**Background**

A maker of battery cars needs one bolt-in electric drive unit for the driven axle of a large family car. Motor, reduction gear, differential and inverter arrive as a single tested unit, filled with oil.

**Goals**

- At the axle, both wheels together: 4,000 N m for 30 s, 85 kW continuously, and speeds up to 1,350 rpm, driving and braking.
- Mass with oil: 100 kg at most.
- Made cost: 1,800 euros at 150,000 units a year.
- A mechanic can prove the unit dead, and no finger can reach live metal at the battery connection or service opening.
- Stored charge falls below 60 V within 2 s of a shut-off, and within 120 s if the control has failed.

**Constraints**

- Room: 810 mm across the axle, 430 mm high, 550 mm along the axle.
- Supply: 800 V battery, whose own fuse cuts short circuits of up to 10 kA; 12 V and CAN.
- Coolant: water-glycol at 65 °C, 10 l/min and 2 bar, through 18 mm hoses.
- Starts from -40 °C; sealed to IP67.
- Half shafts: involute spline, 27 teeth, module 1; seals run on 40 mm.
- Sub-frame mounts, measured from the axle line: a soft mount for an 18 mm bolt, 70 mm between cheeks, 217 mm to one side and 18 mm below; a flat bracket 368 mm to the other side, with two M12 x 1.5 screws 24 mm apart, centred 32.5 mm above. A third bracket takes three M12 x 1.5 screws.
- Earth strap: M8 lug.
- The maker has machining, gear cutting and grinding, heat treatment, press work, welding, coil winding and electronics assembly. Established suppliers offer castings, forgings, extrusions, sintered parts, plastics, rubber, coatings and catalogue parts.

---

**From the wheels back to the motor**

1. **Ratio.** I choose a motor of 380 N m peak and 160 N m continuous, built for 18,000 rpm and held to 16,000 by the controller. The ratio must lie between 4,000/380 = 10.5 and 16,000/1,350 = 11.85. Two stages, 75/23 x 69/19 = 11.84, give 4,500 N m before losses and 1,351 rpm. A single stage loses on height: with the 45 mm input pinion used here, even 10.5:1 needs a wheel about 475 mm across, and the room is 430 mm high.

2. **Motor beside the axle.** The motor axis lies 190 mm beside and 36 mm above the output. The motor then starts 75 mm from the gear case joint, alongside the differential's dome, which reaches 150 mm. A motor on the output axis would start behind that dome. With the inverter at the other end, the unit grows from 492 to 567 mm, over the 550 allowed, and a half shaft has to pass through the rotor.

**Holding the gear forces**

3. **Teeth.** The first mesh has module 1.75 and a 27° helix; the second has module 3, 12.5° and a 44 mm face. Wheel and pinion on the countershaft have the same hand, so their thrusts oppose: 8.6 kN against 9.4 kN leaves a net 0.8 kN on its taper bearings. Both pairs are 20MnCr5, hobbed and case-hardened. To serve the cost aim I leave the flanks unground. The price is noise and 0.16 mm of backlash in each pair. The first pair also runs at 38 m/s, where distortion from hardening loads the teeth further; that load has to be worked out, and the flanks ground if it is too high.

4. **Rotor location.** The input pinion is cut on the rotor shaft, which saves a coupling. Its thrust is 380/0.0226 x tan 27° = 8.6 kN. A 6210 bearing takes this, between a shaft shoulder and a shrunk collar. The roller bearing at the pinion floats by 0.6 mm, and a spring loads the ball bearing at the far end of the rotor.

5. **Differential.** Four bevel pinions share the load. With two, each mesh would carry 40 kN instead of 20. The output wheel's web closes the ductile iron case, so no separate cover is needed. Twelve M12 bolts clamp them.

**A motor for 800 V and -40 °C**

6. **Magnets and winding.** The stator is 236 mm across and 124 mm long, with 48 slots of hairpin copper. The rotor has eight poles and a 0.8 mm gap. Stronger magnets would save current but raise the voltage of a spinning, unpowered motor. I estimate 920 V at 18,000 rpm, and 980 V at -40 °C, against the capacitor's 1,000 V. That margin is thin, so the controller holds the motor to 16,000 rpm, which still gives 1,350 at the axle and leaves 980 x 16,000/18,000 = 871 V.

7. **Stator fit.** The core is 0.3 mm larger than its aluminium bore. Warmed by 100 K, the bore gains about 236 x 100 x 9.5e-6 = 0.22 mm on the steel, so 0.08 mm of grip remains. But the H7/u6 fit allows as little as 0.24 mm cold, which leaves about 0.01. I estimate that this holds only some 200 of the 380 N m, so the core needs a key, yet to be designed.

**One oil for heat and teeth**

8. **Oil against a water jacket.** A jacket needs a second barrel wall and reaches neither rotor nor winding ends directly. Oil reaches both, and the gears need it anyway. An electric pump feeds it through filter and cooler. One branch runs along the core's grooves and leaves as jets on the winding; the other enters the hollow shaft. I estimate 4.2 kW into the oil and 125 W/K in the cooler, so the oil runs 4,200/125 = 34 K above the coolant, near 100 °C.

**Short copper, then safe copper**

9. **Inverter on the gear cover.** Three copper rods, 12 mm thick and 194 mm long, pass through the gear room from winding to inverter, so no outside phase cables are needed. At 240 A the 19 x 4 mm phase bars carry 3.2 A/mm², and the rods 3.8 A/mm² at their 9 mm seal groove. Each phase bar is eight soft leaves, which give to the rod's length.

10. **Removing the charge.** On a shut-off the controller empties the 250 µF capacitor through the winding, fed by a backup supply on the same capacitor. If control fails, a 100 kΩ resistor does it: 25 s x ln(800/60) = 65 s. The battery's fuse cannot protect thin wires, so each of these two taps has a 2 A fuse that breaks 30 kA. A blown fuse would cut off a lone resistor, so the backup supply has a second 100 kΩ potted in, across its input and ahead of its own fuse. Its 800²/100,000 = 6.4 W reach the housing's floor through a 40 x 40 mm patch of filler, 6 mm deep and of 3 W/mK, which costs 8 K.

11. **Access.** Collars and insulating caps shield the battery pins. The interlock pins end 10 mm short of the power contacts, so the loop opens first. Under the service cover, a guard with two 5 mm holes admits probes to both bars.

**Castings as frame**

12. **Housings.** Gear case, gear cover and motor housing are die-cast A380 with walls of about 5 mm. At 150,000 a year the dies pay for themselves, and both mount arms come with the castings. A bolted arm would add a faced joint and screws, against the cost aim. Die casting asks for draft, 0.6° on deep ribs and 1° to 3° on most other faces, and for hollows behind heavy places. Bearing seats are machined afterwards.

**Making**

- Shafts and wheels: forged, turned, hobbed, hardened, with journals ground. Side gears and differential pinions: forged with their teeth.
- Differential case: sand cast round a core, then turned and ground.
- Core, rotor stacks, copper bars and cover plates: stamped. The flat shapes suit one die each.
- Cooler: 20 pressed trays with folded fins, brazed in one stack.
- Cold plate: extruded with its fins, then milled.
- Baffle, strainer, oil rings, bushings and header: injection moulded. Gaskets: moulded rubber.
- Bought: bearings, seals, power modules, capacitor, sensors, fuses, pump, filter, plugs and screws.

**Assembly**

1. Fit gallery plate, strainer and mount bush to the gear case.
2. Lower differential and countershaft in together, in mesh.
3. Wind the rotor's pinion into mesh from the motor side, and screw its bearing retainer down from the gear side.
4. Shim the taper bearings and bolt on the gear cover.
5. Shrink the stator into its housing and lower both over the rotor.
6. Fit resolver, signal socket and end cover.
7. Fit the phase bushings and the built inverter, bolt the rods to their bars, and close the lid. Bond in the finger guard and close the service cover.
8. Add pump, filter, cooler and shaft seals. Leak test, fill and cap. A test run for each unit has yet to be laid down.

**Check against the brief**

- 4,000 N m for 30 s: missed, driving and braking. Motor and ratio give 4,500 N m before losses, still to be tested, but the second mesh is the weak place, at an estimated 870 MPa in the tooth root with no allowance for shock. One corner of the countershaft's bearing seat reaches an estimated 145 MPa, where the casting yields at 160. A broken tooth or seat can lock the wheels at speed, so the mesh needs a wider face and the seat a thicker corner. The shock load, and the width and thickness that bear it, have yet to be worked out; both add mass, the face also length. The power modules must also prove 590 A for 30 s.
- 85 kW continuous: about 99 kW expected, from 800 V x 130 A less 5 kW of losses; to be tested with 65 °C coolant, also in braking.
- 1,350 rpm: 1,351 rpm by ratio, at the speed limit of 16,000; the limit depends on firmware and is to be tested, and the rotor is to be spin tested.
- 100 kg: 90 kg estimated, before the wider mesh and thicker seat; to be weighed with both.
- Room: met, at about 732 x 382 x 492 mm of the 810 x 430 x 550 allowed, which leaves 58 mm of length for the wider mesh.
- Cost: not costed; all pieces and work must be priced against the 1,800 euros before release. The unground flanks, cast-in arms and coverless differential serve it.
- 60 V in 2 s: to be tested; 1 s is intended and depends on firmware. The backup supply needs at least 100 V, so if the car's 12 V is lost too, charge stored in the controller must cover the last step to 60 V.
- 60 V in 120 s: met by calculation, at 65 s, but only with the rotor nearly at rest, since a spinning one keeps the capacitor charged. With the car rolling on it is missed: that needs a phase short that works without the controller, yet to be designed. Either tap fuse alone keeps the 65 s. If both have blown, this path is gone, so the bars must always be proved dead. The second resistor adds 6.4 W of heat; potting and case add to the filler's 8 K, so the backup supply's temperature is to be tested.
- Finger safety and proving dead: 5 mm probe holes and shielded pins; to be tested with the standard finger, and with probes, which must slant to reach the bars.
- 10 kA: met for the taps by their 30 kA fuses; the main bars are to be tested together with the car's fuse.
- -40 °C start, IP67 and coolant at 10 l/min and 2 bar: to be tested.
- 12 V and CAN: met, through sealed connectors.
- Splines (27 teeth, module 1), seals (40 mm), mounts (bush 70 mm wide, 217 mm out; pad at 190 + 178 = 368 mm), hoses (18 mm) and earth stud (M8): met, at the given sizes and places.
- Mount bush: its plastic sleeve has only 0.09 mm of interference, less than mouldings scatter. Flange and barb keep it in place, but some will have radial play. This stays open: the sleeve needs crush ribs or a tighter fit, sized for scatter and creep.

I have not yet built the wider mesh, the thicker seat, the stator's key and the phase short into the model that follows. All four hold up its release: no car gets this unit without them.

design.py (build123d, millimetres) builds the pieces and their assembly, and ends with product, the parts list, where each made piece names the folder of its shop programs. Its other words: bodies: what moves as one, the first standing still; joins: how the copies of a body hold; joints: a tree, each at 0 in the pose drawn; holds_by: the pair that keeps a setting, or hand, or load; loose: taken away before the rest moves; couples: gears, screws, belts and cables; order: each copy with the way it comes from, and how far; show: about six seconds of the product at work; stands: false if it is held, hung or bolted down; mounted: what a wall, door or bench holds; part_of: the larger machine; yearly: how many are made in a year; spec: the ratings, loads, sizes and flows of such a product; drives: what moves each axis; tools: tool points with their payload; harnesses: wires and cables with their ends, holds and runs, cut to length; fills: oil, gas, sand, potting or vacuum in a vessel, not drawn. Part 1 of 6:

FILE: design.py
"""Electric drive unit of a car: oil-cooled 800 V magnet motor, two helical stages, differential and inverter.

Pieces are drawn with z along the shafts, toward the motor end, and y up. Stations (names that end in _Z) count from
the joint between gear case and gear cover; housings and shafts keep that datum. Places count from the output axis,
on the motor's pieces from the motor axis. Outlines are corners (x, y, radius); a set of holes is (places, diameter, mouth,
floor), and is tapped if its name ends in _TAP or _TAPS. The faced joints between the oil-filled castings carry liquid sealant.
"""
import math
from functools import cache

from build123d import *


def polar(radius, angle, about=(0, 0)):
    return about[0] + radius * math.cos(math.radians(angle)), about[1] + radius * math.sin(math.radians(angle))


def circle_of(radius, count, first=0, about=(0, 0)):
    return [polar(radius, first + 360 * k / count, about) for k in range(count)]


# ---- General
AXLE_HEIGHT = 157
AXIS, OVER = (0, 0), Rot(180, 0, 0)
MOTOR = (190, 36)
WALL, RIB, LIGHT_RIB, RIB_ROUND = 5, 4.5, 3.5, 1.2
DRAFT, LONG_DRAFT = 1.5, 0.6
CLEARANCE_HOLE = {3: 3.4, 4: 4.5, 5: 5.5, 6: 6.6, 8: 9, 10: 11, 12: 13.5}
PITCH = {3: 0.5, 4: 0.7, 5: 0.8, 6: 1, 8: 1.25, 10: 1.5, 12: 1.5, 16: 1.5, 20: 1.5}
PLAY, PRESS, JOURNAL_FIT, SHRINK_FIT = 0.08, 0.06, 0.015, 0.09
BORE_STOCK, FACE_STOCK, CHAMFER, RELIEF = 0.4, 0.5, 0.8, 0.3
CAST_ROOT, TIGHT_ROOT, HARD_ROOT = 1, 0.8, 0.5  # inside corners of castings and of hardened pieces
GASKET_GROOVE, GASKET_SECTION = (2.5, 2.4), (1.8, 3)  # wide, high
TAPER_PLUGS = {8: (1, 8, 4), 12: (1.5, 10, 6)}  # DIN 906: pitch, length, key
GALLERY_D, GALLERY_PLUG, DUCT_PLUG, PLUG_THREAD = 8, 8, 12, 11
DOWEL_D, DOWEL_LENGTH = 6, 12

# ---- Gears
FIRST_MODULE, FIRST_HELIX, INPUT_TEETH, COUNTER_WHEEL_TEETH = 1.75, 27, 23, 75
SECOND_MODULE, SECOND_HELIX, COUNTER_PINION_TEETH, OUTPUT_TEETH, SECOND_SHIFT = 3, 12.5, 19, 69, 0.3
FIRST_MESH_Z, FIRST_FACE = -22, 30
SECOND_MESH_Z, SECOND_FACE = 20, 44
PINION_OVERHANG = 3
BACKLASH = 0.08  # off each gear of a pair; the flanks stay as hobbed and hardened
FIRST_RATIO, SECOND_RATIO = COUNTER_WHEEL_TEETH / INPUT_TEETH, OUTPUT_TEETH / COUNTER_PINION_TEETH
FIRST_CENTRES = FIRST_MODULE * (INPUT_TEETH + COUNTER_WHEEL_TEETH) / 2 / math.cos(math.radians(FIRST_HELIX))
SECOND_CENTRES = SECOND_MODULE * (COUNTER_PINION_TEETH + OUTPUT_TEETH) / 2 / math.cos(math.radians(SECOND_HELIX))
INPUT_LEAD = math.pi * FIRST_MODULE * INPUT_TEETH / math.sin(math.radians(FIRST_HELIX))
MOTOR_OFFSET = math.hypot(*MOTOR)
COUNTER_RISE = math.acos((SECOND_CENTRES**2 + MOTOR_OFFSET**2 - FIRST_CENTRES**2) / (2 * SECOND_CENTRES * MOTOR_OFFSET))
COUNTER = polar(SECOND_CENTRES, math.degrees(math.atan2(MOTOR[1], MOTOR[0]) + COUNTER_RISE))
# Module, teeth, helix, station, width and profile shift
INPUT_PINION = (FIRST_MODULE, INPUT_TEETH, -FIRST_HELIX, FIRST_MESH_Z, FIRST_FACE + 2 * PINION_OVERHANG, 0)
COUNTER_WHEEL = (FIRST_MODULE, COUNTER_WHEEL_TEETH, FIRST_HELIX, 0, FIRST_FACE, 0)
COUNTER_PINION = (SECOND_MODULE, COUNTER_PINION_TEETH, SECOND_HELIX, SECOND_MESH_Z, SECOND_FACE + 2 * PINION_OVERHANG, SECOND_SHIFT)
OUTPUT_WHEEL = (SECOND_MODULE, OUTPUT_TEETH, -SECOND_HELIX, SECOND_MESH_Z, SECOND_FACE, -SECOND_SHIFT)
COUNTER_SPLINE, SPLINE_PRESSURE, SPLINE_FIT = (1, 40, 0, FIRST_MESH_Z - 5, 19, 0), 25, 0.04  # involute, tight on flanks and tips
COUNTER_BORE = 16

# ---- Bearings (bore, outside, width) and the stations of their far faces
END_BEARING, END_BEARING_Z = (35, 72, 17), 252
MID_BEARING, MID_BEARING_Z = (50, 90, 20), 55
PINION_BEARING, PINION_BEARING_Z, PINION_FLOAT = (30, 62, 16), -56, 0.6
COUNTER_BEARING, COUNTER_NEAR_Z, COUNTER_FAR_Z = (35, 72, 18.25), 47, -55.25
OUTPUT_BEARING, OUTPUT_NEAR_Z, OUTPUT_FAR_Z = (45, 75, 20), 114, -30
SHIM, TAPER_ANGLE, SEAT_GROOVE = 1, 14, (5, 1.5)
LIP_SEAL, SEAL_SHOULDER_R = (40, 62, 8), 29.5

# ---- Differential
DIFF_Z, DIFF_BORE_R, DIFF_R = 68, 47, 51
DIFF_FLANGE_Z, DIFF_FLANGE, DIFF_FLANGE_R, WHEEL_WEB = 30, 12, 74, 13
DIFF_BOLTS, WHEEL_BOLT, PILOT_PLAY = circle_of(63, 12, 15), 12, 0.03
BEVEL_MODULE, SIDE_TEETH, PINION_TEETH, BEVEL_FACE, BEVEL_PRESSURE = 5, 14, 10, 17, 25
PINION_ANGLES, WINDOW_ANGLES = (0, 180, 90, 270), (45, 225)
CONE_LENGTH, BEVEL_BACKLASH, BEVEL_FOOT = BEVEL_MODULE * math.hypot(SIDE_TEETH, PINION_TEETH) / 2, 0.2, 6
SIDE_BACK, PINION_BACK, THRUST_WASHER = 32, 40, 1
SIDE_HUB_D, SIDE_HUB, SIDE_WASHER_D, PINION_WASHER_D = 38, 8, 60, 30
CROSS_PIN_D, CROSS_PIN_LENGTH, CROSS_PIN_PLAY = 18, 100, 0.05
PIN_TIP_D, PIN_FLAT, PIN_FLAT_ENDS = 12, 0.6, (20, 40)
LOCK_PIN_D, LOCK_PIN_LENGTH, LOCK_PIN_X = 4, 28, 45.5
SPLINE_TEETH, SPLINE_MINOR, SPLINE_MAJOR = 27, 26, 28.5  # half shaft spline, ISO 4156, module 1, 30 deg
HALF_SHAFT_BORE, OUTPUT_HUB_D, DIFF_HUB_Z = 30, 54, 110

# ---- Gear case
CASE_FLANGE, CASE_BOLT_Z, CASE_ROOM_Z, CASE_WALL_Z, HIGH_ROOM_Z, SEAT_Z = 6.5, 24, 50, 55.5, 69, 75
CASE_BOLT_BOSS_R, ARM_BOLT_BOSS_R, CASE_BOLT_EAR_R = 10, 11, 12.8
ARM_BOLTS, ARM_BOLT_Z = [(-135, 42), (-143, -5), (-133, -54)], 64
CASE_BOLTS = [(-109, -103), (-59, -136), (23, -144), (108, -132), (204, -124), (-113, 94), (-60, 131), (66, 179)]
CASE_BOLTS += [(10, 161), (135, 182), (274, -119), *(polar(153, a, MOTOR) for a in (331, 9, 45, 78))]
CASE_DOWELS = [(34, 174), (240, -128)]
CASE_KNOB, CASE_FOOT_Z = (-97, 107), 30
CASE_FOOT = [(-114, -118, 4), (-93, -142, 12), (-72, -141, 3), (-84, -108, 5)]
RETURN_DUCT = (240, -90)
CASE_TUB = [(0, 0, 131), (198, -130, -22), (*RETURN_DUCT, 29), (*MOTOR, 138), (*COUNTER, 86)]  # circles
CASE_RIM = [(-141, 66, 20), (-150, -5, 60), (-134, -82, 40), (-99, -145, 14), (-76, -145, 10), (-48, -153, 15),
            (-6, -147, 30), (133, -143, 50), (190, -133, 40), (288, -139, 22), (300, -76, 30), (343, -20, 80),
            (346, 100, 120), (262, 192, 120), (36, 190, 15), (-11, 165, 10), (-62, 136, 8), (-93, 136, 10),
            (-98, 118, 4), (-124, 100, 10)]
CASE_EYE, CASE_EYE_R, CASE_EYE_D = (-31, 152), 23, 22
CASE_LUG, CASE_LUG_R, CASE_LUG_D = (-143, 94), 16.5, 13
NOSE_Z, DOME_STEP_Z = 150, 73
DOME = [(80, CASE_ROOM_Z), (79, DOME_STEP_Z, 6), (57.5, DOME_STEP_Z, 2), (56.5, 104, 8), (43, 120, 4), (42.5, 138, 2),
        (38.5, 141, 1), (38, NOSE_Z + FACE_STOCK)]
DOME_ROOM = [(53, HIGH_ROOM_Z - 1), (51.5, 102, 4), (41, OUTPUT_NEAR_Z, 2)]
INNER_RING_R, INNER_RING_Z, OUTER_RING_R, OUTER_RING_Z, RIB_ROOT_Z = 84, 114, 119, 108, 144
CASE_RIBS = [101, 121, 143, 170, 194]  # degrees
HUB_RIBS = [37, 72, 108, 150, 230, 256, 325]
COUNTER_BOSS_R, CUP_LUG_R, CUP_LUGS = 42.5, 33.5, [2, 37, 61, 79, 106, 125, 150, 182, 215, 235, 255, 289, 322, 342]
COUNTER_STAYS = [(20, 63), (54, 78), (69, 73), (88, 55), (100, 52), (113, 52), (136, 66), (164, 68), (200, 52),
                 (269, 118), (308, 52)]  # degrees and reach
COUNTER_JET, COUNTER_JET_D = polar(29.5, 143, COUNTER), 1.5
DOME_GUSSETS = [47, 20, -20, -45, -70, -93, -118]
DOME_EJECTOR_PADS = [0, 85, 121, 143, 218, 288]
CASE_EJECTOR_PADS = [(-95, 72), (-38, 107), (-117, 20), (-116, -29)]
CASE_EJECTOR_PADS += [(-192, 49.5), (-177, -77.5)]  # on the middle of their ribs
EJECTOR_PAD_R, TALL_RIB, TALL_PAD_R = 4.5, 4.2, 4.1
BUSH_ARM = [(-233, 41.8, 0), (-217, -80, 0), (-92, -80, 6), (3, -3.5, 0), (-19.5, 111, 4), (-38, 113, 8), (-78, 91, 60),
            (-93, 77, 10)]
BUSH_ARM_PAD = [(-186, 52, 0), (-150, 61, 0), (-155, 76, 3), (-184, 68, 3)]
BUSH_ARM_RIBS = [[(-168, 19), (-119, 20)], [(-158, -30), (-117, -29)]]

# ---- Mount bush
BUSH, BUSH_Z, BUSH_WIDTH = (-217, -18), CASE_ROOM_Z, OUTER_RING_Z - CASE_ROOM_Z
BUSH_RING_R, BUSH_R = 62.5, 57.5  # ring of 5
SLEEVE_WALL, RUBBER_SET_BACK, CORE_PROUD, CORE_BORE = 3, 3, 6, 19
SLEEVE_FLANGE, SLEEVE_FLANGE_R, SLEEVE_BARB, BARB_LENGTH = 2.5, 60.5, 0.4, 3
CORE_QUARTER = [(23.5, 7, 1.5), (9, 12, 14), (5, 30.5, 1.5)]
SLEEVE_STOP = [(55.5, -13, 0), (55.5, 13, 0), (37, 6, 3), (37, -6, 3)]

# ---- Oil pump and filter
PUMP, PUMP_R, PUMP_SEAT_Z, PUMP_FLOOR_Z, PUMP_HEIGHT, PUMP_BORE = (64, -94), 38, 92, 56, 43, 50
PUMP_EARS, PUMP_EAR = [(-33, 32), (47, -12)], 6
PUMP_INLET, PUMP_INLET_D = (11, -7), 14
PUMP_PLUG, PUMP_TILT = (-1, 20), 10
PUMP_PINS = [(-3, 5), (8, 8), (2, -5), (12, -2), (21, 0), (30, 3), (28, 13), (29, -9), (4, -14), (14, -12), (17, -20),
             (7, -24)]
FILTER, FILTER_R, FILTER_SEAT_Z, FILTER_HEIGHT, FILTER_THREAD = (-18, -97), 35, 86, 64, 20
FILTER_SPIGOT_ENDS, FILTER_HEXAGON, FILTER_RELIEF, FILTER_BORE = (-12, 16), (24, 3), (17.7, 2.5), 12
PUMP_GALLERY, GALLERY_WIDTH, GALLERY_ROOF_Z, GALLERY_PLATE = [(1, -109), (44, -109)], 9, 66, 3
GALLERY_SCREWS = [polar(29, 190, FILTER), (25, -92.5), (85, -62), (104, -36), (88, -26), (41, -48.5), (15, -63)]
STRAINER_ENDS, STRAINER_SCREWS, STRAINER_DEPTH = [(77, -101), (118, -87)], [(97, -75), (137, -66)], 22
SUMP_MAGNET, SUMP_MAGNET_SIZE = (204, -45), (20, 4)

# ---- Motor housing
MOTOR_FLANGE, MOTOR_FLANGE_R, MOTOR_EAR_R = 8, 135, 13
MOTOR_BOLTS = [polar(142, a) for a in (172, 210, 249)]
MOTOR_BOLTS += [polar(142, a) for a in (315, 350, 28, 62, 99, 123)]
MOTOR_DOWELS = [polar(130, 32), polar(130, 245)]
BARREL_R, MOTOR_ROOM_Z, END_WALL_Z, MOTOR_RIB_Z, TOWER_Z = 123, 270.5, 275, 290, 295
STATOR_SEAT_Z, BEARING_BOSS_R, LOBE_Z = 86, 42.5, 281.5
GALLERY_LOBE = [(-125, -8, 12), (-12, -8, 12), (-31, 132.3, 12), (-92, 87, 25), (-131, 79, 18), (-138, 55, 22),
                (-125, 30, 30)]
MOTOR_RINGS = (85, 108)
MOTOR_RIBS = [177, 198, 216, 235, 253]  # degrees
LOBE_RIBS = [[(-18, 10), (-116, 56)], [(-78, 39), (-79, 80)], [(-79, 80), (-24, 40)]]
LOBE_FIELD = [(-105, 5, 0), (-45, 3, 0), (-36, 40, 0), (-44, 106, 0), (-80, 76, 0), (-103, 65, 0), (-112, 47, 0), (-106, 26, 0)]
BARREL_RIBS, ROOM_RIBS = [0, 45, 90, 268, 327], [5, 78, 122, 188, 244, 332]  # degrees
MOTOR_ARM_Z, MOTOR_ARM_RING_R = 250, 88
MOUNT_PAD_X, MOUNT_PAD_Z, MOUNT_HOLES = 178, 270, [(8.5, -10), (-15.5, -10)]
MOTOR_ARM = [(36, 62.5, 3), (-2, -50, 3), (-2, -80, 3), (76, -73, 3), (174.8, -20.8, 3), (174.8, 13.8, 3)]
MOTOR_ARM_RIBS = [[(18, 17.5), (107, 10)], [(107, 10), (140, 7)], [(148, 3), (172, 3)], [(6, -25.5), (121, -15)],
                  [(99, 38), (107, 10)], [(107, 10), (102, -58)], [(151, -10), (172, -9)]]
MOTOR_ARM_WINDOW = [(122, 6, 4), (122, -13, 4), (150, -26, 12), (150, 4, 11)]
MOTOR_EJECTOR_PADS = [(-116, 56), polar(MOTOR_RINGS[0], MOTOR_RIBS[0]), (-103, -33), (-68, -50), (-62, -88),
                      (-25, -81), (107, 10), (104, -35), (156, 3), (73, -47), (105, -52)]
HARNESS_BOSSES, HARNESS_BOSS_Z = [(-79, 80), (-88, -64), (88, 13)], MOTOR_RIB_Z + 2
HARNESS_LUGS, MOUNT_PAD_PIT, DATE_STAMPS = [(80, 8), (85, 3.5)], (174.5, -4.5), [(-55, 101), (-68, 92)]
TOWER_PADS = [[(-50, 108, 3), (-50, 88, 5), (-36, 80, 0), (-36, 108, 0)],
              [(54, 106, 4), (54, 60, 0), (36, 60, 0), (36, 106, 0)],
              [(52, 51, 0), (67, 36, 4), (67, 10, 0), (36, 10, 0)],
              [(-63, -18, 0), (-63, -45, 4), (-40, -47, 0), (-40, -18, 0)],
              [(50, -22, 0), (58, -36, 5), (48, -50, 5), (30, -40, 0)]]
TOWER_HOLES = [(54, 39), (-56, -38)]
RESOLVER_ROOM = [(-38, 107, 8), (-39, 56, 15), (-46.5, 36, 8), (-44.5, 20, 8), (-51.5, 12, 6), (-52.5, -38, 20), (-21, -64, 20),
                 (-2, -53.5, 10), (38, -44, 25), (52, -20, 8), (59, -6, 12), (60, 19, 6), (40, 28, 12), (39, 52, 10), (35, 60, 10),
                 (35, 108, 8), (0, 113, 120)]
TOWER_HOLLOWS = [((42, 63), (42, 101), 6.5), ((53, 30.5), (60.5, 29), 6.5), ((45.5, 36), (45.5, 44), 5), ((48, -41), (51, -37), 7),
                 ((-44, 90), (-45, 104), 5.4), ((-56, -29), (-56, -26), 5)]
SUMP = [(14, -93, 25), (50, -126, 24), (54, -76, 25)]  # circles
SUMP_LID_Z, SUMP_LID, SUMP_LAND, SUMP_BULGE, WELD_RUN_OUT = 289, 1.5, 7, 7, (66, -59)
MOTOR_EYE, MOTOR_EYE_R, MOTOR_EYE_D = (21, 137, 250), 17, 16
TOP_BOSS = (11, 138, 218)
SOCKET, SOCKET_SCREW_RISE, SOCKET_BORE, SOCKET_SEAL, SOCKET_FLANGE = (54, 81.5, 286), 16.5, 12, 3.5, 4.2
SOCKET_FACE = (60, 23, 10.5, (6, 1))
CHANNEL_R, CHANNEL_WIDTH, CHANNEL_DEPTH, CHANNEL_ANGLES = 127, 8, 5.5, (163, 217)

# ---- End cover
COVER_PLATE, COVER_HEIGHT, COVER_WALL, COVER_EAR_R = 4, 13, 3, 8
COVER_SCREWS = [(0, -60), *((side * x, y) for side in (1, -1) for x, y in ((40, 111), (46, 53), (59, -17)))]
COVER_OUTLINE = [(-43, 112, 6), (-43, 50, 20), (-56, 28, 20), (-55, -42, 40), (-22, -69, 30), (8, -57, 30),
                 (44, -44, 40), (66, -6, 25), (65, 19, 8), (43, 30, 18), (43, 112, 6), (0, 119, 150)]
COVER_CROWN = [(-39, 105, 8), (-39, 37, 20), (-51, 11, 15), (-47, -36, 33), (-20, -58, 25), (0, -49, 12), (38, -41, 28),
               (48, -19, 8), (57, -7, 12), (57, 14, 9), (37, 28, 17), (39, 105, 8), (0, 112, 120)]
COVER_BOSS, COVER_LABEL, COVER_LABEL_SIZE = (20, 90), (0, 61), (55, 28)
DUCT_ANGLE, DUCT_R, DUCT_LENGTH, DUCT_MOUTH, COVER_BOSS_HEIGHT = 154, 9, 71, 72.5, 21
DUCT_PORT_R, DUCT_PORT_D, DUCT_BORE, COVER_SPOT_FACE = 58, 5.5, 10, 14.5
FEED_TUBE, FEED_SEAT_D, FEED_SEAT = (6, 8, 116), 8 - SHRINK_FIT, (-8, 2.5)

# ---- Oil cooler: x along the shafts, z away from the motor
COOLER_ANGLE, COOLER_PAD, COOLER_SHIFT, COOLER_Z = 152, 153, -7.5, 173
COOLER_LENGTH, COOLER_WIDTH, COOLER_CORNER = 106, 72, 12
COOLER_BASE, COOLER_TOP, COOLER_SHEET, COOLER_PITCH, COOLER_RIM, COOLER_PLATES = 6, 2, 0.6, 2.8, 6, 20
COOLER_PORT_D, COOLER_COLLAR_R, PORT_RECESS, COOLER_FACE = 11, 8.5, (17.5, 1.5), (156, 90, 0, (4, 0))
WATER_PORTS = [(37, -21), (-37, -6)]
OIL_PORTS = [(-37, 22), (37, 3)]  # in and out
COOLER_SCREWS = [(62, 6), (-62, -12), (-62, 34)]
FIN_STRIP, FIN_PITCH, FIN_WALLS, FIN_LENGTH, FIN_OFFSET = 0.2, 1.5, 44, 48, 6
OIL_DIMPLES, WATER_DIMPLES, DIMPLE_R = [(35, 21), (-41, -26)], [(41, 25.5), (-33.5, -25)], 1.5
SPIGOT_D, SPIGOT_BORE, SPIGOT_LENGTH, SPIGOT_FOOT_D, SPIGOT_COLLAR_D = 18, 13, 22, 16, 22
BRAZED_FOOT, PRESSED_FOOT = (COOLER_TOP, -0.1), (10, PRESS)  # length, fit
COOLER_PLANE = Plane(origin=(*polar(COOLER_SHIFT, COOLER_ANGLE - 90, polar(COOLER_PAD, COOLER_ANGLE)), COOLER_Z),
                     x_dir=(0, 0, 1), z_dir=(*polar(1, COOLER_ANGLE), 0))
# Cast galleries behind the cooler, as corners (out from the motor axis, across), and the stations of their roofs
RISER, RISER_ROOF_Z = [(121.5, -22, 2), (148.5, -22, 2), (148.5, -7, 2), (123.5, -7, 2)], 145
FEED_GALLERY, FEED_ROOF_Z = [(122.8, -3, 2), (149, -3, 2), (149, 15, 2), (122, 15, 2)], 218
FEED_NECK, NECK_ROOF_Z = [(124.4, -1.4, 2), (134.5, -1.4, 2), (134.5, 13.4, 2), (123.7, 13.4, 2)], 284

# ---- Stator and rotor
STATOR_R, STATOR_BORE_R, CORE_Z, CORE_LENGTH, AIR_GAP = 118, 76, 112, 124, 0.8
CORE_END_Z, STATOR_FIT, CORE_GROOVE = CORE_Z + CORE_LENGTH, 0.3, (3, 2.5)  # shrink fit H7/u6
SLOTS, SLOT_R, SLOT_DEPTH, SLOT_WIDTH, SLOT_MOUTH, LINER, LINER_PROUD = 48, 77, 27.5, 5.8, 2, 0.25, 2
WINDING_R, WELD_END, CROWN_END, STRAIGHT_END, NEUTRAL_LINK = (SLOT_R, 106), 30, 27, 5, 3
# 20 turns a phase in star: 160 N m at 240 A, 380 N m at 590 A. At the controller's limit of 16000 rpm the magnets induce
# 818 V between lines (871 at -40 C), which stays under the capacitor's 1000 and the modules' 1200
CONDUCTOR, CONDUCTORS_IN_SLOT, PARALLEL_PATHS, PHASE_AMPS = (5, 2.35), 10, 4, 240
OIL_RING_R, OIL_RING_LENGTH, OIL_RING_CORD, CORE_SHOULDER = 108, 18, 2.5, 1.5
STATOR_CLIP, STATOR_CLIP_Z, STATOR_CLIP_GAP = (225, 240, 2), CORE_Z - OIL_RING_LENGTH - 2, 10  # the gap in degrees
STATOR_NOTCH = (8, 4.5)
POLES, STACKS, SKEW = 8, 4, 1.5
STACK_LENGTH = CORE_LENGTH / STACKS
LARGE_MAGNET, LARGE_MAGNET_AT, LARGE_MAGNET_TILT = (5.5, 22), (59.6, 12.8), 45
SMALL_MAGNET, SMALL_MAGNET_AT, SMALL_MAGNET_TILT = (3.5, 10), (69, 7.3), 18
GLUE_LINE, LAMINATION, MAGNET_STOP = 0.05, 0.2, 0.6
ROTOR_SEAT_D, ROTOR_BORE, END_PLATE, SHRINK_RING, ROTOR_KEY, ROTOR_OIL_HOLE_D, CENTRE_HOLE = 52, 15, 6, 7, (6, 2), 2, 6
GEAR_OIL_BORE, OIL_DAM_D, OIL_DAM_ENDS = 18, 10, (262, 284)
BEARING_COLLAR = (MID_BEARING[0] + JOURNAL_FIT - SHRINK_FIT, 64, 14)
SHRINK_RING_D, END_PLATE_R, END_PLATE_HUB_R, SLINGER_HOLES, SLINGER_D, SLINGER_GROOVE = 66, 73, 40, circle_of(50, 2, 90), 4, (5, 3)
RETAINER, RETAINER_SCREWS, MID_SHOULDER_D = 6, circle_of(53, 3, 90), 81
RESOLVER_Z, RESOLVER_HEIGHT, RESOLVER_SEAT_D, RESOLVER_SCREWS = 282, 7, 26, [polar(40, a) for a in (90, 215, 325)]
RESOLVER_D, RESOLVER_FLANGE, RESOLVER_FIT, RESOLVER_KEY, RESOLVER_LUGS = 68, 3, 0.02, (4, 1), (25, 130, 180, 270)
WAVE_SPRING, EARTHING_RING = (62, 71, 3), (30, 50, 6)
END_SHOULDER_Z = END_BEARING_Z + END_BEARING[2] + WAVE_SPRING[2]
SHAFT_END_Z, RESOLVER_DRAIN = 292, (-17, -53)
PHASE_RODS, ROD_D, ROD_CHAMFER, ROD_THREAD, ROD_GROOVE = [(97, y) for y in (-28, 0, 28)], 12, 0.5, 12.5, (9, 2.8)

# ---- Gear cover
COVER_FLANGE, SHALLOW_PAN_Z, DEEP_PAN_Z, TAIL_Z, COVER_BOSS_Z = 6, -18, -45, -46, -63
PHASE_HOLES, BUSHING_D = [(MOTOR[0] + x, MOTOR[1] + y) for x, y in PHASE_RODS], 20
BUSHING_SEALS_Z, ROD_SEAL_Z = (-54, -71), -60
OIL_PLUGS, OIL_PLUG_Z = [(-14, -110), (-98, -42)], -28
BAFFLE_SCREWS, BAFFLE_Z, BAFFLE_ENDS, BAFFLE_HEIGHT, BAFFLE_WALL = [polar(78, 228), polar(78, 278)], -8, (212, 294), 50, 2.5
BAFFLE_SECTION = [(66, 0), (115.5, 0, 4), (116.5, BAFFLE_HEIGHT), (114.5, BAFFLE_HEIGHT), (113, BAFFLE_WALL, 1.5), (66, BAFFLE_WALL)]
COVER_RIBS, COVER_WEB_RIBS = [95, 122, 158, 185, 217, 245, 290], [45, 65, 85, 230, 255, 278, 299]  # degrees
COUNTER_RIBS, PINION_RIBS = [20, 70, 120, 200, 245, 290, 334], [5, 50, 100]  # degrees
BREATHER, BREATHER_HEIGHT, BREATHER_WALL = (52, 186, -30), 20, 6.5
EARTH_STUD, EARTH_Z = (-80, 67), -36
THIRD_MOUNT, THIRD_MOUNT_Z = [(-22, 66), (-34, 103), (13, 112)], -44  # for the bracket of the car's third mount
COVER_CLAMP_HOLES = [(100, 179), (160, -126)]

# ---- Inverter
INVERTER_Z, INVERTER_FLOOR_Z, INVERTER_RIM_Z, INVERTER_PAD = -66, -71, -138, 1
RIM_OUT, RIM_IN, LID_FLANGE, LID_HEIGHT, LID_BOSS = 1.5, 3, 5, 19, 4
INVERTER_OUTLINE = [(59, -86, 14), (312, -86, 22), (352, -18, 15), (444, -18, 9), (426, 108, 9), (398, 108, 6),
                    (341, 203, 22), (59, 203, 14)]
LID_SCREWS = [(54, -30), (54, 50), (54, 184), (122, 208), (230, 208), (318, 208), (376, 154), (435, 78), (445, 10),
              (372, -23), (290, -91), (196, -91), (80, -91), (54, 122)]
INVERTER_EARS, INVERTER_INNER_BOLTS = [(45, 94), (45, -56), (116, -100), (250, -100)], [(315, 84), (315, -12)]
INVERTER_FOOT, SEALED_POST_R, POST_RECESS = 6.5, 10.5, (14, 1.5)
FLOOR_RIBS = [[(294, 12), (362, 18)], [(293, 39), (362, 62)], [(418, 18), (434, 18)], [(390, 21), (390, -14)],
              [(390, 59), (390, 110)], [(244, 121), (385, 121)]]
SERVICE_NECK, SERVICE_SIZE, SERVICE_OPENING, SERVICE_SCREW_X, SERVICE_COVER = (174, 219, -100), (88, 44), (50, 26), 34, 3
MODULE_X, MODULE_PITCH = 196, 64
MODULES = [(MODULE_X, MOTOR[1] + k * MODULE_PITCH) for k in (-1, 0, 1)]
MODULE_BASE, MODULE_HOLES, MODULE_TERMINALS, MODULE_HEIGHT = (122, 62), (110, 50), (137, 22), 17  # module 17
COLD_PLATE, COLD_PLATE_Z, TROUGH, SEAL_LAND, TROUGH_GROOVE = (146, 222, 8), -87, (84, 200), 6, (3, 2)
COLD_FIN, COLD_FIN_PITCH, COLD_FINS, COLD_FIN_ENDS = (2, 15), 5, 7, (-76, 82)
COLD_PLATE_SCREWS, PILLARS = (134, 64), (134, 192)
COOLANT_PORTS, COOLANT_Y, COOLANT_Z, COOLANT_SEAT_DEPTH = [(-22, 0), (22, 0)], -94, -78, 10
BAR_Z, BAR, BAR_WIDTH, STRAP = COLD_PLATE_Z - COLD_PLATE[2] - MODULE_HEIGHT, 4, 19, (38, 16, 2)
STRAP_HOLES, CONICAL_WASHER = 22, (6.4, 14, 1.5)
CAPACITOR, CAPACITOR_SIZE, CAPACITOR_SCREWS = (92, 63), (48, 250), [(82, -68), (104, -68), (123, 166)]
HEADER, HEADER_SCREWS, HEADER_FLANGE, SHROUD_TOP, HEADER_TUBES, PIN_PITCH = (390, 40), (56, 44), 4, 33, 36, 26
PLUS_BAR = [(HEADER[0] + PIN_PITCH / 2, HEADER[1]), (HEADER[0] + PIN_PITCH / 2, 60), (331, 178), (80, 178)]
MINUS_BAR = [(HEADER[0] - PIN_PITCH / 2, HEADER[1]), (HEADER[0] - PIN_PITCH / 2, 54), (317, 153), (104, 153)]
PIN_CAP, PIN_CAP_STEM, PIN_COLLAR = 5, (4, 6), (14.5, 17.5)
LEAVES, ROD_HOLE = 8, 8
LEAF = BAR / LEAVES
LIMITER_D, CONTACT_D, CONTACT_LENGTH, PIN_WAIST = 8, 8, 20, (10, 26, 29)
INTERLOCK_PINS, INTERLOCK_PIN_D, INTERLOCK_ENDS = [(0, -8), (0, 8)], 1.5, (-16, 14)
NOISE_CORE, NOISE_CORE_WINDOW, NOISE_CORE_BUILD, NOISE_CORE_WIDTH = (288, 165.5), (49, 9), 6, 20
SENSOR_Z, SENSOR_EARS, SENSOR_HEIGHT = -84, 108, 20
RESISTOR = (300, -56)
BACKUP, BACKUP_SIZE, BACKUP_EARS = (319, 121), (70, 48, 23), [(-41, 0), (41, 0)]
GUARD_ENDS, GUARD_WALL, PROBE_HOLES, PROBE_HOLE_D = (-5, -16), 2, [(-12, 0), (12, 0)], 5
SHIELD_Z, SHIELD, SHIELD_SIZE, SHIELD_FLANGE, BOARD, BOARD_SPACER = -130, 1, (154, 206), 7, 1.6, 6
SIGNAL_PLUG_SIZE, SIGNAL_SEAL, SIGNAL_EARS, LID_VENT = (44, 22), 18, 56, (340, 90)

# ---- Boards and shield: places are seen from the lid, and count from the middle module
CONTROL_BOARD, GATE_BOARD = (120, 170), (104, 192)
SIGNAL_PLUG, GATE_PLUG, DRIVER_PLUG, SENSOR_PLUG, INTERLOCK_PLUG = (0, -62), (0, 70), (0, 32), (46, 14), (47.5, -14)
BACKUP_PLUG = (47.5, -66)
SIGNAL_PINS = [(4 * k - 14, y) for y in (-3, 3) for k in range(8)]
SIGNAL_SCREWS = [(SIGNAL_PLUG[0] + side * SIGNAL_EARS / 2, SIGNAL_PLUG[1]) for side in (-1, 1)]
CONTROL_SCREWS = [(x, y) for x in (-54, 54) for y in (-79, -3, 79)] + [(-22, 79), (22, 79)]
CABLE_SLOT, CABLE_SLOT_SIZE = (0, 93), (28, 10)
SHIELD_BEADS, SHIELD_BEAD = [(0, y) for y in (-40, -5, 30, 60)], (84, 6, 1.5)
# Gate, source and drain of a module's upper and lower switch, and its thermistor
GATE_PINS = {"G1": (34, 27), "S1": (30, 27), "D1": (36, -27), "G2": (-34, -27), "S2": (-30, -27), "D2": (-36, 27),
             "T1": (-2, 27), "T2": (2, 27)}
GATE_POSTS, GATE_SEAT, PIN_HOLE = (94, 28), 19, 1.2
LINK_TIE, LINK_TIE_SPAN, LINK_TIE_HOLE = (0, 72), 8, 3
# The pegs of the sockets: JST PUD for the link, Molex Nano-Fit for the rest as (socket, reach, span)
LINK_PEGS, PEG_HOLE = [(-9.9, 8.7), (9.9, 8.7)], 1.7
SOCKET_PEGS = [(SENSOR_PLUG, 8.4, 5), (INTERLOCK_PLUG, 7.2, 2.5), (BACKUP_PLUG, 7.2, 5)]
# The nets of the link between the boards, and of the current sensor's cable, from pin 1 on; the sensor's last is its screen
PHASES = "UVW"
LINK_NETS = ["+5V", "+5V", "GND", "GND", "PWM_UH", "PWM_UL", "PWM_VH", "PWM_VL", "PWM_WH", "PWM_WL", "GND", "GND",
             "FAULT", "READY", "ENABLE", "LINK_VOLTS", "NTC_U", "NTC_V", "NTC_W", "GND"]
SENSOR_NETS = [*(f"HALL_{phase}" for phase in PHASES), "+5V", "GND", "GND"]

# ---- Wiring
TIE_BRIDGE, TIE_TUNNEL = (8, 5, 3), (4, 1.6)  # for ties 2.5 wide
TIE_MOUNT, TIE_REACH = (19, 9.5, 2), 10  # from its screw to its bridge
EDGE_CLIP, CLIP_GRIP, CLIP_BRIDGE = (6, 10, 1), 4.5, (8, -0.5)  # the bridge's reach and level
NANO_FIT_6, NANO_FIT_2 = (8.7, 6.7, 6), (6.4, 4, 14)  # the room of a Molex Nano-Fit 2x3 plug, and of a mated 1x2 pair
SENSOR_SOCKET, RESOLVER_SOCKET, SOCKET_WALL = (23, -14), (-16, 46, 8), 1.5
PLATE_TIES, INTERLOCK_TIE = (110, 211), (336, 40)
# Taps of the DC link on the capacitor: the minus post, the way to the fuse, the turns of both ring terminals, a tie bridge and its turn
BLEED_TAP, BACKUP_TAP = ((76, -54), 1, (0, -45), (108, -57), -40), ((76, 147), -1, (-20, 20), (110, 138), 5)
TAP_GAP, FUSE_CENTRES, FUSE_BODY, FUSE_TAG = 20, 51, (10.3, 38), 0.8
RING_TERMINAL, RING_BARREL = (9.5, 0.8), (4.5, 7, 16)  # M5: eye and its thickness; the barrel's width and ends
LEAD_HOLE, LEAD_HOLE_D, LEAD_BUSH = (-10, 93), 13, (9, 12.2, 12.5)
CARRIER_SCREW, CARRIER_TIES, CARRIER_PLATE, CARRIER_WIDTH, CRADLE_WALL = (10, 93), (23, -22), 2, 13, 1.5


# ======== Sketches

def outline(corners):
    """A face through corners (x, y), or (x, y, radius) where they are rounded."""
    points, runs, edges = [Vector(c[0], c[1]) for c in corners], [], []
    for k, (corner, point) in enumerate(zip(corners, points)):
        radius = corner[2] if len(corner) > 2 else 0
        if not radius:
            runs.append([point])
            continue
        back, on = (points[k - 1] - point).normalized(), (points[(k + 1) % len(points)] - point).normalized()
        half = math.acos(back.dot(on)) / 2
        reach, rise = radius / math.tan(half), radius / math.sin(half) - radius
        runs.append([point + back * reach, point + (back + on).normalized() * rise, point + on * reach])
    for run, following in zip(runs, runs[1:] + runs[:1]):
        if len(run) == 3:
            edges.append(Edge.make_three_point_arc(*run))
        edges.append(Edge.make_line(run[-1], following[0]))
    return Face(Wire(edges))


def belt(circles, grow=0):
    """The face inside a belt that runs anticlockwise round circles (x, y, radius); a negative radius bends it in."""
    wheels, spans, edges = [(Vector(x, y), r + grow) for x, y, r in circles], [], []
    for (a, ra), (b, rb) in zip(wheels, wheels[1:] + wheels[:1]):
        out = (b - a).normalized().rotate(Axis.Z, -math.degrees(math.acos((ra - rb) / (b - a).length)))
        spans.append((a + out * ra, b + out * rb))
    for (start, end), following in zip(spans, spans[1:] + spans[:1]):
        edges += [Edge.make_line(start, end), Edge.make_tangent_arc(end, end - start, following[0])]
    return Face(Wire(edges))


def disc(radius, at=AXIS):
    return Face(Wire.make_circle(radius, Plane(origin=(*at, 0))))


def oblong(length, width, radius=0, at=AXIS):
    return outline([(x, y, radius) for x, y in corners_of((length, width), at)])


def corners_of(size, at=AXIS):
    return [(at[0] + i * size[0] / 2, at[1] + j * size[1] / 2) for i, j in ((-1, -1), (1, -1), (1, 1), (-1, 1))]


def strip(start, end, width=RIB):
    return belt([(*start, width / 2), (*end, width / 2)])


def arch(width, foot):
    """Round about the origin, with flanks that spread toward y = foot."""
    top, spread = math.copysign(width / 2, -foot), abs(foot) * math.tan(math.radians(2 * DRAFT))
    return outline([(width / 2 + spread, foot), (width / 2 - 0.3, top, width / 2 - 0.5), (0.3 - width / 2, top, width / 2 - 0.5),
                    (-width / 2 - spread, foot)][::1 if foot < 0 else -1])


def sector(inner, outer, first, last):
    arcs = [[polar(r, a) for a in (first, (first + last) / 2, last)] for r in (outer, inner)]
    return Face(Wire([Edge.make_three_point_arc(*arcs[0]), Edge.make_line(arcs[0][2], arcs[1][2]),
                      Edge.make_three_point_arc(*arcs[1][::-1]), Edge.make_line(arcs[1][0], arcs[0][0])]))


def grown(face, by):
    return Face(face.outer_wire().offset_2d(by))


def region(faces, less=()):
    with BuildSketch() as sketch:
        add(list(faces))
        if less:
            add(list(less), mode=Mode.SUBTRACT)
    return sketch.faces()


def blended(faces, radius):
    """Faces merged into one, with the nooks between them rounded."""
    return grown(grown(region(faces)[0], radius), -radius)


def rounded(face, radius):
    """The face with round corners; edges too short for the radius vanish in it."""
    if min(edge.length for edge in face.edges()) > 2 * radius:
        return face.fillet_2d(radius, face.vertices())
    return grown(grown(face, -radius), radius)


def cells(field, ribs, radius=2.5):
    """The pockets that ribs leave in a field, with round corners."""
    wide = [cell for cell in region(field, ribs) if 2 * cell.area / cell.outer_wire().length > 1.2 * radius]
    return [rounded(cell, radius) for cell in wide]


# ======== Features

def prism(face, foot, tip, draft=0, edge=0, true_at=None):
    """A face drawn from level foot to level tip. It narrows toward the tip by draft, where its edge may be rounded,
    and has the face's size at the tip, or at level true_at."""
    way = Vector(0, 0, math.copysign(1, tip - foot))
    solid = Solid.extrude(face.translate((0, 0, foot)), (0, 0, tip - foot))
    if draft:
        sides = solid.faces().filter_by(Plane.XY, reverse=True)
        solid = solid.draft(sides, Plane((0, 0, tip if true_at is None else true_at), z_dir=way), draft)
    if edge:
        solid = solid.fillet(edge, solid.faces().filter_by(Plane.XY).sort_by(Axis((0, 0, 0), way))[-1].edges())
    return solid


def listed(*items):
    return [one for item in items for one in (item if isinstance(item, list) else [item])]


def pad(faces, foot, tip, draft=0, edge=0, on=Plane.XY):
    """Bosses, ribs or plates that have the faces' size at their tip."""
    return [prism(face, foot, tip, draft, edge).move(on.location) for face in listed(faces)]


def pocket(faces, mouth, floor, draft=0, edge=0, on=Plane.XY):
    """Pockets that have the faces' size at their mouth."""
    return [prism(face, mouth, floor, draft, edge, true_at=mouth).move(on.location) for face in listed(faces)]


def bosses(places, radius, foot, tip, draft=DRAFT, edge=0, on=Plane.XY):
    return pad([disc(radius, place) for place in places], foot, tip, draft, edge, on)


def holes(places, diameter, mouth, floor, on=Plane.XY):
    return pocket([disc(diameter / 2, place) for place in places], mouth, floor, on=on)


def cored(places, diameter, mouth, floor, on=Plane.XY, draft=DRAFT):
    """The tapered leads that pins of the die leave for a tool of that diameter."""
    return pocket([disc(diameter / 2 - min(BORE_STOCK, diameter / 20), place) for place in places], mouth, floor, draft, on=on)


def tap_leads(places, size, mouth, way, on=Plane.XY):
    """Cored holes for threads, two and a half diameters deep; way is the sign of the direction into the metal."""
    diameter = size - PITCH[size]
    return cored(places, diameter, mouth - way * FACE_STOCK, mouth + way * 2.5 * diameter, on)


def faced(level, way, on=Plane.XY):
    """The stock that a face mill takes off; way is the sign of the direction out of the metal."""
    return pad(oblong(1000, 500), level, level + 2 * FACE_STOCK * way, on=on)


def band(line, width):
    """The strip along the rim of a face."""
    return region([grown(line, width / 2)], [grown(line, -width / 2)])


def turned(profile, at=AXIS):
    """Corners (radius, z) or (radius, z, fillet), revolved about an axis along z."""
    section = Plane(origin=(*at, 0), x_dir=(1, 0, 0), z_dir=(0, -1, 0)) * outline(profile)
    return Solid.revolve(section, 360, Axis((*at, 0), (0, 0, 1)))


def join(*features):
    add(listed(*features))


def cut(*features):
    add(listed(*features), mode=Mode.SUBTRACT)


def blend(radius, *features, mode=Mode.ADD):
    """Joins the features, or cuts them from a core, and rounds the corners at their roots."""
    add(listed(*features), mode=mode)
    fillet(edges(Select.NEW), radius)


def stepped(start, steps, lead_in=0):
    """The profile of a shaft or bore from level start through steps (diameter, to level); lead_in widens the mouth."""
    profile, level = [(0, start)], start
    for diameter, end in steps:
        profile += [(diameter / 2, level), (diameter / 2, end)]
        level = end
    if lead_in:
        radius, way = steps[0][0] / 2, math.copysign(1, level - start)
        profile[1:2] = [(radius + lead_in, start), (radius, start + way * abs(lead_in))]
    return [*profile, (0, level)]


def shaft_profile(start, steps, stock=0):
    """Corners of a shaft through steps (diameter, to level, kind). Edges are chamfered but for the teeth's, corners rounded,
    and a ground step, on which the stock lies, ends in a relief at its shoulder."""
    radii, levels, profile = [0, *(step[0] / 2 for step in steps), 0], [start, *(step[1] for step in steps)], []
    for k, (diameter, _, kind) in enumerate(steps):
        radius, ends, way = diameter / 2, [], math.copysign(1, levels[-1] - start)
        skin = radius + (stock if kind == "ground" else 0)
        for level, neighbour, inward in ((levels[k], radii[k], way), (levels[k + 1], radii[k + 2], -way)):
            if kind == "teeth":
                ends.append([(radius, level)])
            elif neighbour < radius:
                ends.append([(radius - CHAMFER, level), (skin, level + inward * (CHAMFER + skin - radius))])
            elif kind == "ground":
                floor = radius - RELIEF
                ends.append([(floor, level, 1), (floor, level + inward * 1.4), (skin, level + inward * (1.4 + 4 * (skin - floor)))])
            else:
                ends.append([(radius, level, 1)])
        profile += ends[0] + ends[1][::-1]
    return profile


def solid_of(profile):
    """A profile's body, closed to the axis at both ends."""
    return turned([(0, profile[0][1]), *profile, (0, profile[-1][1])])


def bore(at, mouth, steps, lead_in=CHAMFER):
    return turned(stepped(mouth, steps, lead_in), at)


def bored_seat(place, diameter, mouth, floor):
    return bore(place, mouth, [(diameter, floor)])


def cored_seat(place, diameter, mouth, floor):
    """The seat as cast, with stock on its wall and floor."""
    out = math.copysign(FACE_STOCK, mouth - floor)
    return prism(disc(diameter / 2 - BORE_STOCK, place), mouth + out, floor + out, 1, CAST_ROOT, true_at=mouth)


def oil_grooves(seat, *angles):
    """Cast along a tapered bearing's seat and through its shoulder. They lead oil behind the bearing, which pumps it back."""
    (place, diameter, mouth, floor), (width, depth) = seat, SEAT_GROOVE
    grooves = [strip(polar(diameter / 2 - 12, angle, place), polar(diameter / 2, angle, place), width) for angle in angles]
    way = math.copysign(1, floor - mouth)
    return pocket(grooves, mouth - way, floor + way * depth, 1, TIGHT_ROOT)


def gallery(plane, diameter, mouth, end, plug):
    """An oil way along a plane's z with the drill's point at its end, and the thread for a plug at its mouth."""
    radius, seat = diameter / 2, mouth - PLUG_THREAD
    point = end - 0.6 * (radius - 0.3)
    return plane * turned([(0, mouth), (plug / 2, mouth), (plug / 2, seat), (radius, seat), (radius, end), (0.3, point), (0, point)])


def facing(origin, angle):
    """A plane whose z points across the shafts at that angle, and whose y runs along them."""
    return Plane(origin=origin, x_dir=(*polar(1, angle + 90), 0), z_dir=(*polar(1, angle), 0))

def gussets(profile, angles, thickness):
    """Round-edged radial ribs with a side view of corners (radius, z); they have that thickness at the top, and draft."""
    levels = [corner[1] for corner in profile]
    with BuildPart() as gusset:
        join(pad(outline(profile), -10, 10, on=Plane.XZ))
        add(pad(oblong(400, thickness), min(levels) - 1, max(levels) + 1, LONG_DRAFT), mode=Mode.INTERSECT)
        fillet(gusset.edges(Select.NEW), RIB_ROUND)
    return [gusset.part.rotate(Axis.Z, angle) for angle in angles]


def fins(inner, outer, angles, foot):
    """Round-edged radial ribs on level foot; their backs slope from inner to outer, both (radius, z)."""
    slope = Vector(outer[0] - inner[0], 0, outer[1] - inner[1])
    back = Plane(origin=(inner[0], 0, inner[1]), z_dir=slope.cross(Vector(0, inner[1] - foot, 0)))
    with BuildPart() as fin:
        join(prism(strip((inner[0], 0), (outer[0], 0), LIGHT_RIB), foot, 2 * inner[1] - foot, DRAFT, true_at=inner[1]))
        split(bisect_by=back, keep=Keep.BOTTOM)
        fillet(fin.faces().filter_by(back).edges(), RIB_ROUND)
    return [fin.part.rotate(Axis.Z, angle) for angle in angles]


def bearing_to(start, end):
    return math.degrees(math.atan2(end[1] - start[1], end[0] - start[0]))


def shifted(places, by):
    return [(x + by[0], y + by[1]) for x, y in places]


def mouths(part, above):
    """The edges round the pockets in the upper faces of a ribbed block."""
    tops = [face for face in part.faces() if face.inner_wires() and face.bounding_box().min.Z > above]
    return [edge for face in tops for wire in face.inner_wires() for edge in wire.edges()]


@cache
def make_ring(inside, outside, width):
    with BuildPart() as ring:
        with BuildSketch():
            Circle(outside / 2)
            Circle(inside / 2, mode=Mode.SUBTRACT)
        extrude(amount=width)
    return ring.part


def make_cord(line, section):
    """A seal of that section along the rim of a face."""
    path = line.outer_wire()
    with BuildPart() as seal:
        sweep(Plane(path @ 0, x_dir=(path % 0).cross(Vector(0, 0, 1)), z_dir=path % 0) * section, path)
    return seal.part


def make_gasket(line):
    """It stands in a groove whose mouth is z = 0, and is drawn unsqueezed, 0.6 proud of it."""
    width, height = GASKET_SECTION
    middle = line.translate((0, 0, height / 2 - GASKET_GROOVE[1]))
    return make_cord(middle, strip((0, (width - height) / 2), (0, (height - width) / 2), width))


def cast_groove(line):
    """A gasket's groove above z = 0, with draft on both flanks."""
    width, depth = GASKET_GROOVE
    groove = prism(grown(line, width / 2), 0, depth, 3) - prism(grown(line, -width / 2), 0, depth, -3)
    return groove.fillet(0.6, groove.faces().sort_by(Axis.Z)[-1].edges())


# ======== Motor housing and its covers

ALONG_COOLER = Plane.XY.rotated((0, 0, COOLER_ANGLE))
DUCT_PORT = polar(DUCT_PORT_R, DUCT_ANGLE)
CROSS_GALLERY, CROSS_GALLERY_START, CROSS_GALLERY_END = facing((0, 0, 273), DUCT_ANGLE), DUCT_PORT_R + 3, 143
MOUNT_PAD, SOCKET_SEAT = facing((0, 0, MOUNT_PAD_Z), 0), facing(SOCKET, 0)
EYE_PLANE, TOP_BOSS_PLANE = facing(MOTOR_EYE, 0), facing(TOP_BOSS, 90)
FLANGE_TOP_Z, OIL_GROOVE_Z = SEAT_Z + MOTOR_FLANGE, COOLER_Z + OIL_PORTS[1][0]
# The channel in the joint face goes round the mouth of the feed gallery to the riser
CHANNEL_LOOP = [polar(CHANNEL_R, CHANNEL_ANGLES[0] - COOLER_ANGLE), (152, 23), (157, 15), (157, -8), (146, -15)]
TOWER_TAPS = (COVER_SCREWS + TOWER_HOLES, 6, TOWER_Z, TOWER_Z - 14)
HARNESS_TAPS = (HARNESS_BOSSES, 6, HARNESS_BOSS_Z, HARNESS_BOSS_Z - 12)
RESOLVER_TAPS = ([*RESOLVER_SCREWS, CARRIER_SCREW], 4, RESOLVER_Z, RESOLVER_Z - 8)
RESOLVER_PILOT = ([AXIS], RESOLVER_D, RESOLVER_Z + RESOLVER_FLANGE, RESOLVER_Z - 0.5)
MOUNT_TAPS = (MOUNT_HOLES, 12, MOUNT_PAD_X, MOUNT_PAD_X - 18)
PAD_PIT = ([MOUNT_PAD_PIT], 2, MOUNT_PAD_Z + 19, MOUNT_PAD_Z + 16)
TOP_BOSS_TAP, SOCKET_TAP, COOLER_TAPS = ([AXIS], 6, 0, -11), ([(SOCKET_SCREW_RISE, 0)], 4, 0, -7), (COOLER_SCREWS, 5, 0, -11)
SOCKET_DEPTH, PORT_DEPTH, STATOR_FEED_DEPTH = 21, 10, 38


def channel_loop(width):
    return [strip(*leg, width).rotate(Axis.Z, COOLER_ANGLE) for leg in zip(CHANNEL_LOOP, CHANNEL_LOOP[1:])]


def cooler_foot():
    return outline([(110, -32), (155, -32, 2), (166, -12, 10), (166, 18, 10), (157, 32, 10), (110, 32)]).rotate(Axis.Z, COOLER_ANGLE)


@cache
def motor_flange():
    ears = [strip(bolt, (0.85 * bolt[0], 0.85 * bolt[1]), 2 * MOTOR_EAR_R) for bolt in MOTOR_BOLTS]
    return blended([disc(MOTOR_FLANGE_R), *ears, belt(SUMP, 3.5), cooler_foot()], 4)


@cache
def return_duct():
    return cells([belt(SUMP, -2.5)], [disc(BARREL_R - 0.7)], 2.5)[0]


@cache
def cover_flange():
    ears = [disc(COVER_EAR_R, screw) for screw in COVER_SCREWS]
    duct = strip(AXIS, polar(DUCT_LENGTH - DUCT_R, DUCT_ANGLE), 2 * DUCT_R + 2)
    return blended([outline(COVER_OUTLINE), *ears, duct], 3)


@cache
def tower():
    return blended([grown(cover_flange(), 0.5), *map(outline, TOWER_PADS)], 4)


def tower_port():
    return strip(polar(DUCT_PORT_R - 1, DUCT_ANGLE), polar(DUCT_PORT_R + 6, DUCT_ANGLE), 7)


def motor_end_ribs():
    """The gallery lobe's rim, the mount arm and the web of ribs on the closed end."""
    inner, outer = MOTOR_RINGS
    web = [sector(inner - RIB / 2, inner + RIB / 2, DUCT_ANGLE, 275), *(strip(*rib) for rib in LOBE_RIBS),
           *(strip(polar(40, angle), polar(outer, angle)) for angle in MOTOR_RIBS)]
    arm_ribs = [sector(MOTOR_ARM_RING_R - RIB / 2, MOTOR_ARM_RING_R + RIB / 2, -60, 35),
                grown(outline(MOTOR_ARM_WINDOW), RIB), *(strip(*rib) for rib in MOTOR_ARM_RIBS)]
    end_cells = cells([sector(45, outer - RIB / 2, MOTOR_RIBS[0], 268), outline(LOBE_FIELD)], web, 2)
    arm_cells = cells([grown(outline([corner[:2] for corner in MOTOR_ARM]), -RIB)], arm_ribs, 2)
    with BuildPart() as ribs:
        join(
            pad(outline(GALLERY_LOBE), LOBE_Z, MOTOR_RIB_Z, DRAFT, 8),
            pad(grown(outline(LOBE_FIELD), 6.5), MOTOR_ROOM_Z - 2, LOBE_Z + 1),
            pad(rounded(sector(30, outer + RIB / 2, 171, 310), 3), MOTOR_ROOM_Z, MOTOR_RIB_Z, DRAFT, RIB_ROUND),
            pad(outline(MOTOR_ARM), MOTOR_ARM_Z, MOTOR_RIB_Z, LONG_DRAFT, RIB_ROUND),
        )
        cut(
            pocket(end_cells, MOTOR_RIB_Z, END_WALL_Z, DRAFT, CAST_ROOT),
            *(pocket(cell, MOTOR_RIB_Z, END_WALL_Z if cell.center().X < 100 else MOTOR_ARM_Z + WALL, 1, CAST_ROOT) for cell in arm_cells),
            pocket(outline(MOTOR_ARM_WINDOW), MOTOR_RIB_Z, MOTOR_ARM_Z, 1),
        )
        fillet(mouths(ribs.part, MOTOR_RIB_Z - 0.1), RIB_ROUND)
    return ribs.part


def gallery_walls():
    """Round riser and feed gallery; their fronts are the cooler's seat."""
    front, near_screw = COOLER_PAD + FACE_STOCK, -COOLER_SHIFT - COOLER_SCREWS[0][1]
    steps = [([(116, -27), (143, -31.3), (front, -31.3, 1), (front, 24.3, 1), (140, 24.3), (116, 18)], 119),
             ([(116, -25), (front, -26, 1), (front, 18.5, 1), (116, 18)], RISER_ROOF_Z + 4),
             ([(116, -6), (front, -7, 1), (front, 18, 1), (116, 17.5)], FEED_ROOF_Z + 4),
             ([(121.5, -5), (138.5, -5, 4), (138.5, 17, 4), (121.5, 17)], LOBE_Z + 1),
             ([(136, near_screw - 4.7), (front, near_screw - 5, 1), (front, near_screw + 5, 1), (136, near_screw + 4.7)], 243)]
    with BuildPart() as walls:
        join(*(pad(outline(corners), FLANGE_TOP_Z - 1, top, on=ALONG_COOLER) for corners, top in steps))
    return walls.part
